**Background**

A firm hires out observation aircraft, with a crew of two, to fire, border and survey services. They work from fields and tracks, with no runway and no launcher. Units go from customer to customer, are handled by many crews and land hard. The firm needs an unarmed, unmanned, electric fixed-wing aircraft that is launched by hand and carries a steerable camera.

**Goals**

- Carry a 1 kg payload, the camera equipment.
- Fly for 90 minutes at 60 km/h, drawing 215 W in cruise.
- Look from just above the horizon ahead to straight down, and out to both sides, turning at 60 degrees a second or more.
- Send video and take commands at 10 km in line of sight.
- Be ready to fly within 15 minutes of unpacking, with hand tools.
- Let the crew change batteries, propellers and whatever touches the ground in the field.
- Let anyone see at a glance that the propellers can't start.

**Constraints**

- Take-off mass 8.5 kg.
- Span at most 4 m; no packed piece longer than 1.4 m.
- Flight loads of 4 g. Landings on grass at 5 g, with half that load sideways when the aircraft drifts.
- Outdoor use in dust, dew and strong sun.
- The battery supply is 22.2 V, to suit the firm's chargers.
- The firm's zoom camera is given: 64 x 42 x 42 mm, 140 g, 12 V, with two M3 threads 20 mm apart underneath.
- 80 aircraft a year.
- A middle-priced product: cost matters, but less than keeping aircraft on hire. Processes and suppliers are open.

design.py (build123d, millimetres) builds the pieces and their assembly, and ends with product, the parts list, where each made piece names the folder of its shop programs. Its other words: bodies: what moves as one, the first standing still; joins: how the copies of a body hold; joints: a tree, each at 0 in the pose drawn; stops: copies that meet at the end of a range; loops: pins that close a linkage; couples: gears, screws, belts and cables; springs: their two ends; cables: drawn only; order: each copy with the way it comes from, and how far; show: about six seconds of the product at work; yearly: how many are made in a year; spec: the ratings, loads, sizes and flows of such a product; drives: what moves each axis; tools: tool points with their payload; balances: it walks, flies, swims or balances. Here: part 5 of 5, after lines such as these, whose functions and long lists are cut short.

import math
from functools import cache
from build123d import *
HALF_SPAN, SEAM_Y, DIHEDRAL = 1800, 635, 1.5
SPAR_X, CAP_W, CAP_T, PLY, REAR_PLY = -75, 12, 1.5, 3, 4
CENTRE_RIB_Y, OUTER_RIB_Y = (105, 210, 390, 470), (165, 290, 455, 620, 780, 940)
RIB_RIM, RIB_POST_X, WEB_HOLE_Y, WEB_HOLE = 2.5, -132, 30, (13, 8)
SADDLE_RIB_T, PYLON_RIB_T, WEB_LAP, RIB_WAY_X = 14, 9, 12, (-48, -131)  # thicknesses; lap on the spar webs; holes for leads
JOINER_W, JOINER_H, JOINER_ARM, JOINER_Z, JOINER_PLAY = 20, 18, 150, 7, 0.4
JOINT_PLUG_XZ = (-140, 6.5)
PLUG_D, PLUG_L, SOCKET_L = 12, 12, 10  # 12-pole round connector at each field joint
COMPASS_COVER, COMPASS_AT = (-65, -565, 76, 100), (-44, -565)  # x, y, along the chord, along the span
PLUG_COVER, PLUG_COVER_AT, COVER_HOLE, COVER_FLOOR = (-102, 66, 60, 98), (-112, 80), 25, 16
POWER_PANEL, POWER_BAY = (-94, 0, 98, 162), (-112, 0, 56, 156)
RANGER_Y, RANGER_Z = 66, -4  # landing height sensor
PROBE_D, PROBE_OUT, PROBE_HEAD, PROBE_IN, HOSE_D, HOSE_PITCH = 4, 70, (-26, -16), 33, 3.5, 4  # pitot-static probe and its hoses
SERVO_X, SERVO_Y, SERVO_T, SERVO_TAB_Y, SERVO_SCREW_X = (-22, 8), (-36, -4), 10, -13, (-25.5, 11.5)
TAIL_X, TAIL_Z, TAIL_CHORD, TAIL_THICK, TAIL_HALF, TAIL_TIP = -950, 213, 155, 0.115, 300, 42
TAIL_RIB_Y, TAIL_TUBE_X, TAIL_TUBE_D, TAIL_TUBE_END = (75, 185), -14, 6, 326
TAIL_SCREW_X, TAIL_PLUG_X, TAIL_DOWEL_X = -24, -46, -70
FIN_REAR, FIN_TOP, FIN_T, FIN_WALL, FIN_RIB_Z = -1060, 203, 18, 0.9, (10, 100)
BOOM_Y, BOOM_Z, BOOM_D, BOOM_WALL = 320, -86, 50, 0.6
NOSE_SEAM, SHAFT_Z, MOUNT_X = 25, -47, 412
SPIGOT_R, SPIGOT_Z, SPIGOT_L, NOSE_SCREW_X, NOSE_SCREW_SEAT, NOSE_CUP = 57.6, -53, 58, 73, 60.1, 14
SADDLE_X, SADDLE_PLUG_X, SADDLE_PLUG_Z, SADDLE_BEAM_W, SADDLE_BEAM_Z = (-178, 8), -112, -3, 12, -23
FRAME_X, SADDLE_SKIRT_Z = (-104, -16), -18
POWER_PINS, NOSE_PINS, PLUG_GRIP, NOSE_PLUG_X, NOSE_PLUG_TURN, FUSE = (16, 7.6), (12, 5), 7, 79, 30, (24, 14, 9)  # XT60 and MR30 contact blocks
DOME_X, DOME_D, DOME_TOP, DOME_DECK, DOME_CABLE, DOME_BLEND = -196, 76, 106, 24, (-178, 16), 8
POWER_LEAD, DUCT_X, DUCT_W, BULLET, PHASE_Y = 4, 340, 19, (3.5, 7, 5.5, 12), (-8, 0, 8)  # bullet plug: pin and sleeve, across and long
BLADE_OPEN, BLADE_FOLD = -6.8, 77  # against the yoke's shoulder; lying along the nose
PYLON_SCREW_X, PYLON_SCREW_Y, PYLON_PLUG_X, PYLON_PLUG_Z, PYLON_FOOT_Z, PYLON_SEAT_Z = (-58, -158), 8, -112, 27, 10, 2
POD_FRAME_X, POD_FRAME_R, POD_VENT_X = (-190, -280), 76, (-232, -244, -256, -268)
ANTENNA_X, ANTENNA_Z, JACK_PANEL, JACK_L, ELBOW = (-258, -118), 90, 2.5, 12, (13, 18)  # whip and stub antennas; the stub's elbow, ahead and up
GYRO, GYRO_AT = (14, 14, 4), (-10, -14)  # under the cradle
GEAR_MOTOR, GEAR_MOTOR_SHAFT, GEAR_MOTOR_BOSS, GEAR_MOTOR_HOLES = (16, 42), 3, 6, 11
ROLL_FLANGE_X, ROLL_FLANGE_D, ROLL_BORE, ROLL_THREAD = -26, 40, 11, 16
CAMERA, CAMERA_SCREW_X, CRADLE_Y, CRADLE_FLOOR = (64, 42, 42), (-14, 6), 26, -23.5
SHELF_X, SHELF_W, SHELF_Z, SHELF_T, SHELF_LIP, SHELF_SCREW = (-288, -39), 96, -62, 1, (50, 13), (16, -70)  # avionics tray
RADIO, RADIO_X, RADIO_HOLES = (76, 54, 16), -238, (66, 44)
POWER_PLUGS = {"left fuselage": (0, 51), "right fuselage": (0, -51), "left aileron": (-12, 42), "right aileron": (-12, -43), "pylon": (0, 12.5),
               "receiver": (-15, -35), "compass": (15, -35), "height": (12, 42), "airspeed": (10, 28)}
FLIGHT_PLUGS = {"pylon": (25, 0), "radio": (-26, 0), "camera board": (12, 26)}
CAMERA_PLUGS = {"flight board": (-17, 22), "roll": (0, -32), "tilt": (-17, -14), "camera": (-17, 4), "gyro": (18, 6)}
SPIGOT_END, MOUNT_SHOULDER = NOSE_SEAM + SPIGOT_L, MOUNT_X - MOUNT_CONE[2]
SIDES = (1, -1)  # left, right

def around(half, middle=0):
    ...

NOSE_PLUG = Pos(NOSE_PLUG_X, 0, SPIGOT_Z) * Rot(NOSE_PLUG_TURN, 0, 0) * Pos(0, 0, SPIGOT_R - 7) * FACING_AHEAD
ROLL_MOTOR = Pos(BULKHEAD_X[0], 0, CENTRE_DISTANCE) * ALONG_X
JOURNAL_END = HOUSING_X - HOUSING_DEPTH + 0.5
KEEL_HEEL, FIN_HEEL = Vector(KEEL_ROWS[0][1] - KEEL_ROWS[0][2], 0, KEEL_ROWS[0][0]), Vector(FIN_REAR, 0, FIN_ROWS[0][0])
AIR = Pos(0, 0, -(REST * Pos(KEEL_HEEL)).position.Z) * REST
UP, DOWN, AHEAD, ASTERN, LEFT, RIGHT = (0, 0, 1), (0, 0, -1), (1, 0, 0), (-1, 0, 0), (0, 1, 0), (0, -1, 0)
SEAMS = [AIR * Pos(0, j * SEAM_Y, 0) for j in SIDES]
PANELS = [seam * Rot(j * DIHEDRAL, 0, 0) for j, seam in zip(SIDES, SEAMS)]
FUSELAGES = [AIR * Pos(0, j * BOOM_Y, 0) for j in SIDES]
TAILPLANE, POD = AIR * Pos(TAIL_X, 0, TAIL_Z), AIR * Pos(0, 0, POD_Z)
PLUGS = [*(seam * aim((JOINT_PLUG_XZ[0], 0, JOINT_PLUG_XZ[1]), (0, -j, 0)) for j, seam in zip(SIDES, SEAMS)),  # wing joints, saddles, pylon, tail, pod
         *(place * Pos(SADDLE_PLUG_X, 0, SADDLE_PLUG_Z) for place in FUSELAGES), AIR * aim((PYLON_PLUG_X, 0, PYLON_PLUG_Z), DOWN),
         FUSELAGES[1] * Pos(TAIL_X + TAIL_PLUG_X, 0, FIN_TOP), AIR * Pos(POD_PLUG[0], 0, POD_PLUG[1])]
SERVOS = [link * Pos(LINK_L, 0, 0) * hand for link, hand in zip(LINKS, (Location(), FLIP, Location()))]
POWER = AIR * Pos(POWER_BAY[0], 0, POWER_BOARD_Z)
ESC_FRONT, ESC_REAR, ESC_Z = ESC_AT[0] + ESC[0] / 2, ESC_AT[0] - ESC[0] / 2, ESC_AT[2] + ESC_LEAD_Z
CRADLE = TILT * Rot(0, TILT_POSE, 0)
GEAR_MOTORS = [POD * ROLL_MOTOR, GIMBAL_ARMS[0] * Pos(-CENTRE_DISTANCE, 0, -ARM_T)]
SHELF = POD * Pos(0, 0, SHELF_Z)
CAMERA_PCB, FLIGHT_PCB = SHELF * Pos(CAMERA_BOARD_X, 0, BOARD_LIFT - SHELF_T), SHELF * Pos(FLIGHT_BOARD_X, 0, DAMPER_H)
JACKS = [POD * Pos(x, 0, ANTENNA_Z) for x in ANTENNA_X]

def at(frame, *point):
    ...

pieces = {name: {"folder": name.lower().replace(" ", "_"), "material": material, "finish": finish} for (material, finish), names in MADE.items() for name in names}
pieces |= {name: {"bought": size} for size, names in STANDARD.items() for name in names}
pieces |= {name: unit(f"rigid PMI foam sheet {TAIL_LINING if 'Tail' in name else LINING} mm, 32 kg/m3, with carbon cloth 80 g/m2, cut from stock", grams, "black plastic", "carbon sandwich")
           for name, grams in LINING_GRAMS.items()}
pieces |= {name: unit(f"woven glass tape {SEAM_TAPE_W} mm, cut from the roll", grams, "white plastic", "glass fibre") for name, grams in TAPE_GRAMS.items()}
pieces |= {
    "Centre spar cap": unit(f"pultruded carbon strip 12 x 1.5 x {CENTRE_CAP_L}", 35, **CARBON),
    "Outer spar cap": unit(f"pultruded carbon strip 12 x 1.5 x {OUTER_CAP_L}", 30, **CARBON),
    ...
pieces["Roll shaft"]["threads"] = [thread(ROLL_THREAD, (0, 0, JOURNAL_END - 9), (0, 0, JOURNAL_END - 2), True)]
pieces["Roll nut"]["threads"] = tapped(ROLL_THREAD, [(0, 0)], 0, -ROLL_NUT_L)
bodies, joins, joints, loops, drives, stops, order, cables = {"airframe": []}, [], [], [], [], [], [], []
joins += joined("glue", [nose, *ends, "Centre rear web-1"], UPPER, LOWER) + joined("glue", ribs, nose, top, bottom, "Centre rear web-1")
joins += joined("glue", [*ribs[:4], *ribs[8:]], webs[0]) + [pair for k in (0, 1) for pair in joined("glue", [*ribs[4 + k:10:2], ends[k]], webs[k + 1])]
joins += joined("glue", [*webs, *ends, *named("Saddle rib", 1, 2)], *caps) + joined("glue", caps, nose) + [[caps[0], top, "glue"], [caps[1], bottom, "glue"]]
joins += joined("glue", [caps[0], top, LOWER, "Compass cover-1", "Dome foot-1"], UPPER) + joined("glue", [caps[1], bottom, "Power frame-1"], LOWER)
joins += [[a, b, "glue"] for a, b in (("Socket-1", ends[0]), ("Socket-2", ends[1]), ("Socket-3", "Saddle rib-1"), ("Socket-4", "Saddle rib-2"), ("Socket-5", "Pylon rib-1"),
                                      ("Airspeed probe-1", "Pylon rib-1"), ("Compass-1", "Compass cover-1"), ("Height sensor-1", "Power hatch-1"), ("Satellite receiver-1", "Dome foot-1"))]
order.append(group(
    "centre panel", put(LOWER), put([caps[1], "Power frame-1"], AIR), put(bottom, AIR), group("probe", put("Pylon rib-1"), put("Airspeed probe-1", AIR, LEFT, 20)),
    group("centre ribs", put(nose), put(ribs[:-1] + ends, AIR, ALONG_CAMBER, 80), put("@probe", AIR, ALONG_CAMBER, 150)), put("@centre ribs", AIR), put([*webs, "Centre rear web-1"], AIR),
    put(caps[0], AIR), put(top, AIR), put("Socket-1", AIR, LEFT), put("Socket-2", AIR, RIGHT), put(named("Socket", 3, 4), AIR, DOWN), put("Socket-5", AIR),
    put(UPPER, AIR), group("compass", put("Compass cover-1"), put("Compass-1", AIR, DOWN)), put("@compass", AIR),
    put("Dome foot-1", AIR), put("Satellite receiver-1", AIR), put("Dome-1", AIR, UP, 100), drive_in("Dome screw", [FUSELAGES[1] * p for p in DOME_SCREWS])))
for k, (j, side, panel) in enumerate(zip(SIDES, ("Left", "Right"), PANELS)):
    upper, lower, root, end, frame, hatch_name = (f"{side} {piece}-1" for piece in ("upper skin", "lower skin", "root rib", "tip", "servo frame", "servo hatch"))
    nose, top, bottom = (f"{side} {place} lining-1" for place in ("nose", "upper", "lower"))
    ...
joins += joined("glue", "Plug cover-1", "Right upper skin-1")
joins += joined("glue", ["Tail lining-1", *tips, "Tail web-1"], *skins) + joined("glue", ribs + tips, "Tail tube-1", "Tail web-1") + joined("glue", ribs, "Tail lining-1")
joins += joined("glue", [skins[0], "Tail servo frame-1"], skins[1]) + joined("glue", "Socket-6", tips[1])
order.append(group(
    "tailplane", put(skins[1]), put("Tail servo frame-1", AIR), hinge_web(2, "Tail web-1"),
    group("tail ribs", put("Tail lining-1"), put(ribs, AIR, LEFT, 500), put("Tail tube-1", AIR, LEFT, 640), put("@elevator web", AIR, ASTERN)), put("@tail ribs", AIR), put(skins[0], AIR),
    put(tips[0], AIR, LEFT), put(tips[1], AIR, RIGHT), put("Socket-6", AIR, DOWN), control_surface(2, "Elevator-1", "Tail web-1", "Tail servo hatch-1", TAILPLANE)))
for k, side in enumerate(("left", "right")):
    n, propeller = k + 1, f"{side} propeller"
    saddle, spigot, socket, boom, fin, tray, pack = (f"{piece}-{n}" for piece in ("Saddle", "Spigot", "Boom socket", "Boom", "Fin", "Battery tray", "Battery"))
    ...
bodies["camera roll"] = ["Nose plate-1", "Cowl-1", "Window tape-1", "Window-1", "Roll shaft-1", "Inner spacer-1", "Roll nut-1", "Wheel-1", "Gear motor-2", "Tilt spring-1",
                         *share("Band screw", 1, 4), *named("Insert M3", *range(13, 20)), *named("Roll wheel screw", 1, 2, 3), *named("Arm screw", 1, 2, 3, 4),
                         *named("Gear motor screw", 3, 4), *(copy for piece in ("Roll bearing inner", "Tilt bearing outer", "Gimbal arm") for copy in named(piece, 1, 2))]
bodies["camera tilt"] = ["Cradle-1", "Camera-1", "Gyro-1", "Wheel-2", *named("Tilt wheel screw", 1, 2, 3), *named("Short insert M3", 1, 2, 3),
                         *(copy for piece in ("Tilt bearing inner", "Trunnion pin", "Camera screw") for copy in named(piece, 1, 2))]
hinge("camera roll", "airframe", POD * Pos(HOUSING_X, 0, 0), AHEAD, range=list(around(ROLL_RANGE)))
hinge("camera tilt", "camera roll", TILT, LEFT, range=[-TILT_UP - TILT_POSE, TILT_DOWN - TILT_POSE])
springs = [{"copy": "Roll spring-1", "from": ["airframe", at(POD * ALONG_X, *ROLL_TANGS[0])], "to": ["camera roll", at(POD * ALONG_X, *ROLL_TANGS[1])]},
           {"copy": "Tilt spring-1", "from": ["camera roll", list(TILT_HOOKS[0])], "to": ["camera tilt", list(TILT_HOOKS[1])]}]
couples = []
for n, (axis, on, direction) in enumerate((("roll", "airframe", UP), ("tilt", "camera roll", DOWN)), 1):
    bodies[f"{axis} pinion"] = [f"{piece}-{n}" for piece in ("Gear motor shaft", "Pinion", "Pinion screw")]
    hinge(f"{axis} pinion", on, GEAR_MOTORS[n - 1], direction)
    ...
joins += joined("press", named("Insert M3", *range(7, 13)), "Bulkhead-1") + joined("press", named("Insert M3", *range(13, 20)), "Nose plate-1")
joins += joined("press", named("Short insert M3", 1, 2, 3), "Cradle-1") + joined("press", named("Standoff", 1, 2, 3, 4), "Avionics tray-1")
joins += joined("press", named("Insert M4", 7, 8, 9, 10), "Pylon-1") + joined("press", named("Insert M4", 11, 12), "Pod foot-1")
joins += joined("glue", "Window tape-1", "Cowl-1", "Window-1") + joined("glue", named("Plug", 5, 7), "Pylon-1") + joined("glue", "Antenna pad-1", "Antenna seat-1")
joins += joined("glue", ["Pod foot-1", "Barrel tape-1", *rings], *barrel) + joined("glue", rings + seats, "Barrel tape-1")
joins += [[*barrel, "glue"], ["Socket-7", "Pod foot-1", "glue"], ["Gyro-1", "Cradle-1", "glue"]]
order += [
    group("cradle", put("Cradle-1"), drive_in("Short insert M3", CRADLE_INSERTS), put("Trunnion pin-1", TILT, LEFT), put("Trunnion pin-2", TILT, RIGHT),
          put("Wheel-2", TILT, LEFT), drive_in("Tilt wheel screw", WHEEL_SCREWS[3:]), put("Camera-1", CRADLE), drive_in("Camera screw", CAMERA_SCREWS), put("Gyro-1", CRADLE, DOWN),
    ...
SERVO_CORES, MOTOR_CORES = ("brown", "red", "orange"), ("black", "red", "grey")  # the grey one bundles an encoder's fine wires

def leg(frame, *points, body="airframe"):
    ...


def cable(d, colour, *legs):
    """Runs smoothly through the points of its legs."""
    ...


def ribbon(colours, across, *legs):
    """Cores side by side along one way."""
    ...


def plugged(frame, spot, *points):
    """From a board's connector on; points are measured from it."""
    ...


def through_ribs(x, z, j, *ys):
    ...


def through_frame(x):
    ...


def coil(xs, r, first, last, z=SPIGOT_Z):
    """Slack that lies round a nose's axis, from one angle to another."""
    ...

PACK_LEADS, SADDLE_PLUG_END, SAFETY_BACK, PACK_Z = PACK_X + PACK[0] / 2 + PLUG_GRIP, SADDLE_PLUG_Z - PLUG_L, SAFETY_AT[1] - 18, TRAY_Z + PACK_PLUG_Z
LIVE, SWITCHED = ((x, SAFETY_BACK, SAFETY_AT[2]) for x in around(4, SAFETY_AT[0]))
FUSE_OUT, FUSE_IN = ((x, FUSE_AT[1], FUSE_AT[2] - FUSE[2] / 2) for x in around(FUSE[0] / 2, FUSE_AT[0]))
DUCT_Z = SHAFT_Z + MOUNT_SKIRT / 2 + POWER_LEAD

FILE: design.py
for k, (j, side, fuselage) in enumerate(zip(SIDES, ("left", "right"), FUSELAGES)):
    live, switched, fuse_out, fuse_in = ((x, j * y, z) for x, y, z in (LIVE, SWITCHED, FUSE_OUT, FUSE_IN))
    fuse_coil = ([(112, 45, -63), *coil((110, 100), 45, 0, 420)], [(111, -42, -73), *coil((110, 100), 45, 240, 780)])[k]
    # The nose's leads lie in coils: it comes 130 mm clear of its spigot, for a hand to pull both plugs, and the controller comes out at its mouth.
    cable(POWER_LEAD, "red", leg(fuselage, (PACK_LEADS, 4, PACK_Z), (84, 7, -55), (93, 22, -66), *coil((98, 110), 36, 0, (240, 420)[k]),
                                 (115, j * 8, SPIGOT_Z - j * 31), (121, j * 20, SPIGOT_Z - j * 13), (125, j * 31, SPIGOT_Z - j * 2), live))
    cable(POWER_LEAD, "red", leg(fuselage, switched, (133, j * 25, -52), (120, j * 11, -45), (116, -j * 9, -36), (132, -j * 19, -39), (146, -j * 8, -51), (163, 8, -50), (ESC_REAR, 10, ESC_Z)))
    cable(POWER_LEAD, "black", leg(fuselage, (PACK_LEADS, -4, PACK_Z), (92, -6, -52), (120, -10, -60), (136, -6, -73), *coil((146, 164), 26, 300, 840), (170, -21, -43), (179, -14, -48),
                                   (ESC_REAR, -10, ESC_Z)))
    for i, y, colour in zip((-1, 0, 1), PHASE_Y, ("red", "yellow", "blue")):
        gap = i * (POWER_LEAD + 0.5)
        cable(POWER_LEAD, colour, leg(fuselage, (ESC_FRONT + BULLET[3], y, ESC_Z), (283 - gap, y - 6, ESC_Z - 10), *coil((292 - gap, 312 - gap), 26, 330, 750, SHAFT_Z),
                                      (323 - gap / 2, gap + 7, DUCT_Z - 2), *[(x, gap, DUCT_Z) for x in (DUCT_X, DUCT_X + 28, MOUNT_SHOULDER - 9)], (MOUNT_SHOULDER + 1, gap, SHAFT_Z + 18.5)))
    cable(1.6, "red", leg(fuselage, switched, (139, j * 35, -57), (149, j * 36, -63), (150, j * 44, -66), fuse_in))
    cable(1.6, "red", leg(fuselage, fuse_out, *fuse_coil, (99, -6, -8), (96, -19, -7)), leg(fuselage * NOSE_PLUG, (-4, PLUG_GRIP, 0)))
    ribbon(("brown", "orange"), (1, 0, 1), leg(fuselage, (ESC_REAR, 0, ESC_Z + 3), (182, 6, -41), (176, 22, -36), *coil((174, 152), 35, 60, 420), (140, -10, -16), (112, -27, -14)),
           leg(fuselage * NOSE_PLUG, (2, PLUG_GRIP, 0)))
    ribbon(SERVO_CORES, LEFT, leg(fuselage * NOSE_PLUG, (0, -18, 0)),
           leg(fuselage, (40, -22, -16), (14, -8, -22), *through_frame(FRAME_X[1]), (-30, 0, -27), (-85, 0, -27), *through_frame(FRAME_X[0]), (-110, -1, -22),
               (SADDLE_PLUG_X + 1, -3, SADDLE_PLUG_END)))
    cable(3.5, "black", plugged(POWER, POWER_PLUGS[f"{side} fuselage"], (0, 0, 7), (0, j * 12, 12)), through_ribs(SADDLE_PLUG_X, SADDLE_PLUG_Z + SOCKET_L + 3, j, 85, 105, 210, 290, 308),
          leg(fuselage, (SADDLE_PLUG_X, -j * 2, SADDLE_PLUG_Z + SOCKET_L + 1.5)))
    ribbon(SERVO_CORES, AHEAD, plugged(POWER, POWER_PLUGS[f"{side} aileron"], (0, 0, 6), (0, j * 14, 11)), through_ribs(-124, 9, j, 105, 210),
           through_ribs(RIB_WAY_X[1], JOINER_Z, j, *around(25, BOOM_Y)), through_ribs(-142, JOINER_Z, j, 378, 390, 470, 590), leg(SEAMS[k], (JOINT_PLUG_XZ[0], -j * SOCKET_L, JOINT_PLUG_XZ[1])))
    ribbon(SERVO_CORES, AHEAD, leg(SEAMS[k], (JOINT_PLUG_XZ[0], j * PLUG_L, JOINT_PLUG_XZ[1])), leg(PANELS[k], *[(-142, j * y, 6) for y in (50, OUTER_RIB_Y[0], OUTER_RIB_Y[1], 310)]),
          leg(SERVOS[k], (-7, SERVO_Y[0] - 15, 0), (-7, SERVO_Y[0], 0)))

TAIL_PLUG = TAIL_X + TAIL_PLUG_X
ribbon(SERVO_CORES, LEFT, leg(FUSELAGES[1], (SADDLE_PLUG_X - 3, 2, SADDLE_PLUG_END), (-120, 2, -40), (-145, 0, -70), (-200, 0, BOOM_Z), (-260, 0, BOOM_Z), (-900, 0, BOOM_Z), (-950, 0, BOOM_Z),
                         (-985, 0, -72), (TAIL_PLUG, 0, -40), (TAIL_PLUG, 0, 0), (TAIL_PLUG, 0, FIN_TOP - PLUG_L)))
ribbon(SERVO_CORES, AHEAD, leg(TAILPLANE, (TAIL_PLUG_X, 2 - BOOM_Y, 0), (TAIL_PLUG_X, 12 - BOOM_Y, 3), *[(TAIL_PLUG_X, -y, 0) for y in (280, *TAIL_RIB_Y[::-1])]),
      leg(SERVOS[2], (-4, SERVO_Y[0] - 15, 0), (-4, SERVO_Y[0], 0)))
cable(2.5, "grey", plugged(POWER, POWER_PLUGS["receiver"], (0, 0, 4), (-9, -10, 9)), through_ribs(-160, 6, -1, 80, 105, 210, 250),
      leg(FUSELAGES[1], (DOME_CABLE[0] + 3, 38, 5), (DOME_CABLE[0], DOME_CABLE[1] + 6, 8), (*DOME_CABLE, 16), (*DOME_CABLE, DOME_DECK), (-181, 14, 33), (-187, 10.5, 40)))
cable(2.5, "grey", plugged(POWER, POWER_PLUGS["compass"], (0, 0, 4), (9, 4, 7)), leg(AIR, (SPAR_X, -WEB_HOLE_Y, JOINER_Z), (-58, -36, 8)),
      through_ribs(RIB_WAY_X[0], JOINER_Z, -1, 60, 105, 210, BOOM_Y, 390, 470, 520), leg(AIR, (COMPASS_AT[0], COMPASS_AT[1] + 8, COVER_FLOOR - 2.5)))
cable(2, "grey", plugged(POWER, POWER_PLUGS["height"], (0, 0, 4), (1, 9, 8), (1, 19, 4)), leg(AIR, (POWER_BAY[0] + 6, RANGER_Y, RANGER_Z + 4)))
for y, bend in zip(around(HOSE_PITCH / 2), ([(-43, 2, 0.5), (-47.5, 14, 2), (-53, 24.5, 5)], [(-40, 5, 0.5), (-43.5, 15, 2), (-50, 27.5, 5)])):  # total and static pressure
    cable(HOSE_D, "white", leg(AIR, (-PROBE_IN, y, 0), *bend, (-63, WEB_HOLE_Y + y, JOINER_Z), (SPAR_X, WEB_HOLE_Y + y, JOINER_Z)), plugged(POWER, POWER_PLUGS["airspeed"], (12.5, y, 3)))
# The pylon's wires leave their plug beside the socket, and lie in a loop that lets the hatch down.
ribbon(MOTOR_CORES, (1, 0, 1), plugged(POWER, POWER_PLUGS["pylon"], (0, 0, 8), (5, 4, 12), (15, -2, 9), (17, -12, 6.5), (15, -26, 6.5), (4, -34, 7), (-4, -28, 8), (-1.5, -19, 10)),
       leg(PLUGS[4], (0, 0, SOCKET_L + 4), (0, 0, SOCKET_L)))

cable(4, "black", leg(PLUGS[4], (0, 0, -PLUG_L)), leg(PLUGS[6], (0, 0, -PLUG_L)))
# This lead and the antennas' are long enough for the avionics tray to slide out of the barrel.
cable(4, "black", leg(PLUGS[6], (0, 0, SOCKET_L), (-4, 0, SOCKET_L + 9)), leg(POD, *[(x, 0, SHELF_Z - 7.5) for x in (-126, *POD_FRAME_X)], (-303, -4, -64), (-312, -12, -46), (-295, -22, -30),
      (-250, -24, -30), (-170, -14, -22)), plugged(FLIGHT_PCB, FLIGHT_PLUGS["pylon"], (-14, -2, 30), (-2, 0, 22), (0, 0, 6)))
cable(3, "black", plugged(FLIGHT_PCB, FLIGHT_PLUGS["radio"], (0, 0, 4), (-3, 0, 17), (-16, 0, 24), (-29, 0, 18)), leg(SHELF, (RADIO_X + 28, 0, RADIO[2])))
cable(3, "black", plugged(FLIGHT_PCB, FLIGHT_PLUGS["camera board"], (0, 0, 4), (5, 0, 18)), plugged(CAMERA_PCB, CAMERA_PLUGS["flight board"], (-24, 2, 27), (-5, 0, 19), (0, 0, 4)))
ribbon(MOTOR_CORES, LEFT, plugged(CAMERA_PCB, CAMERA_PLUGS["roll"], (0, 0, 4), (-8, -4, 50)), leg(POD * ROLL_MOTOR, (20, -20, -62), (3, -4, -58), (0, 0, -GEAR_MOTOR[1])))
for jack, y, loop in zip(JACKS, (-8, 8), ([(-275, -25, -5), (-320, -25, 5), (-335, 5, 15), (-315, 30, 25), (-280, 20, 35)], [(-225, 30, 10), (-160, 25, 25)])):
    cable(2.5, "tan", leg(SHELF, (RADIO_X - 10, y, RADIO[2]), (RADIO_X - 10, y, 38)), leg(POD, *loop), leg(jack, (0, 0, -34), (0, 0, -JACK_L)))

def roll_bore(y, z):
    """Through the hollow roll shaft, where a lead takes up the twist."""
    return leg(POD, (JOURNAL_END - 18, y, z), (JOURNAL_END - 8, y, z)) + leg(POD, (ROLL_FLANGE_X + 8, y, z), (-5, y, z), body="camera roll")


ribbon(MOTOR_CORES, (0, 1, -1), plugged(CAMERA_PCB, CAMERA_PLUGS["tilt"], (0, 0, 4), (-6, 6, 30), (-2, 15, 46)), roll_bore(2.2, -1.4),
      leg(POD, (14, 12, 12), (42, 42, 28), (74, 66, 26), body="camera roll"), leg(GEAR_MOTORS[1], (0, GEAR_MOTOR[0] / 2, 4 - GEAR_MOTOR[1]), body="camera roll"))

def tilt_slack(y):
    """Looking straight down takes 190 mm of lead from the shaft to the camera; this loop makes it 220."""
    return leg(POD, (14, y / 2, -6), (30, y, -30), (52, y, -38), (64, y, -18), (52, y, 8), (56, y, 34), (74, y, 40), body="camera roll")


cable(3, "black", plugged(CAMERA_PCB, CAMERA_PLUGS["camera"], (0, 0, 4), (-6, -3, 30), (-2, -6, 46)), roll_bore(-2.2, -1.4),
      tilt_slack(-8), leg(CRADLE, (-52, -8, 8), (-CAMERA[0] / 2, -8, 0), body="camera tilt"))
cable(2, "tan", leg(SHELF, (RADIO_X + 15, 14, RADIO[2]), (RADIO_X + 25, 12, 45), (RADIO_X + 80, 4, 64)), roll_bore(0, 2.4),
      tilt_slack(4), leg(CRADLE, (-52, 4, 10), (-CAMERA[0] / 2, 4, 4), body="camera tilt"))
cable(1.6, "grey", plugged(CAMERA_PCB, CAMERA_PLUGS["gyro"], (0, 0, 4), (-6, 0, 18), (-28, -5, 32), (-33, -8, 48)), roll_bore(-3, 2.4),
      leg(POD, (16, -8, 12), (30, -14, 38), (52, -14, 46), (66, -14, 22), (74, -14, -4), body="camera roll"),
      leg(CRADLE, *[(GYRO_AT[0] - GYRO[0] / 2 - x, GYRO_AT[1], CRADLE_FLOOR - GYRO[2] / 2) for x in (20, 0)], body="camera tilt"))

product = {
    "name": "Twin-boom observation aircraft",
    "yearly": 80,
    "pieces": pieces, "bodies": bodies, "joins": joins, "joints": joints, "loops": loops, "couples": couples, "springs": springs, "stops": stops, "drives": drives,
    "tools": [{"on": "Pylon-1", "at": at(POD, PYLON_PLUG_X, 0, 0), "payload_kg": 1}],
    "balances": True,  # it flies
    "cables": cables,
    "order": order,
    "show": [
        {"move": {"left aileron": 18, "right aileron": -25, "elevator": 18, "camera tilt": -25}, "seconds": 0.8},
        {"move": {"left aileron": -11, "right aileron": 4, "elevator": -18, "left propeller": 360, "right propeller": 360, "camera roll": 70}, "seconds": 1.2},
        {"move": {"left aileron": 0, "right aileron": -15, "elevator": 0, "left propeller": 1440, "right propeller": 1440, "camera roll": -70, "camera tilt": 30}, "seconds": 1.8, "steady": True},
        {"move": {"left propeller": 2160, "right propeller": 2160, "camera roll": 0, "camera tilt": 65}, "seconds": 1.4},
        {"move": {f"blade {n}": BLADE_FOLD - 1 for n in (1, 2, 3, 4)}, "seconds": 0.8},
    ],
    "spec": {"size": [None, 2 * HALF_SPAN, None], "grams": 8500, "volts": 22.2, "watts": 215, "run_hours": 1.5,  # watts: in cruise
             "loads": [{"on": "Keel-1", "newtons": 220, "way": list(UP), "at": at(FUSELAGES[0], KEEL_HEEL.X + 12, 0, KEEL_HEEL.Z)},  # landing at 5 g, an estimate
                       {"on": "Keel-2", "newtons": 110, "way": list(LEFT), "at": at(FUSELAGES[1], KEEL_HEEL.X + 12, 0, KEEL_HEEL.Z)},  # the same with drift, an estimate
                       {"on": "Left tip-1", "newtons": 30, "way": list(UP)}]},
}
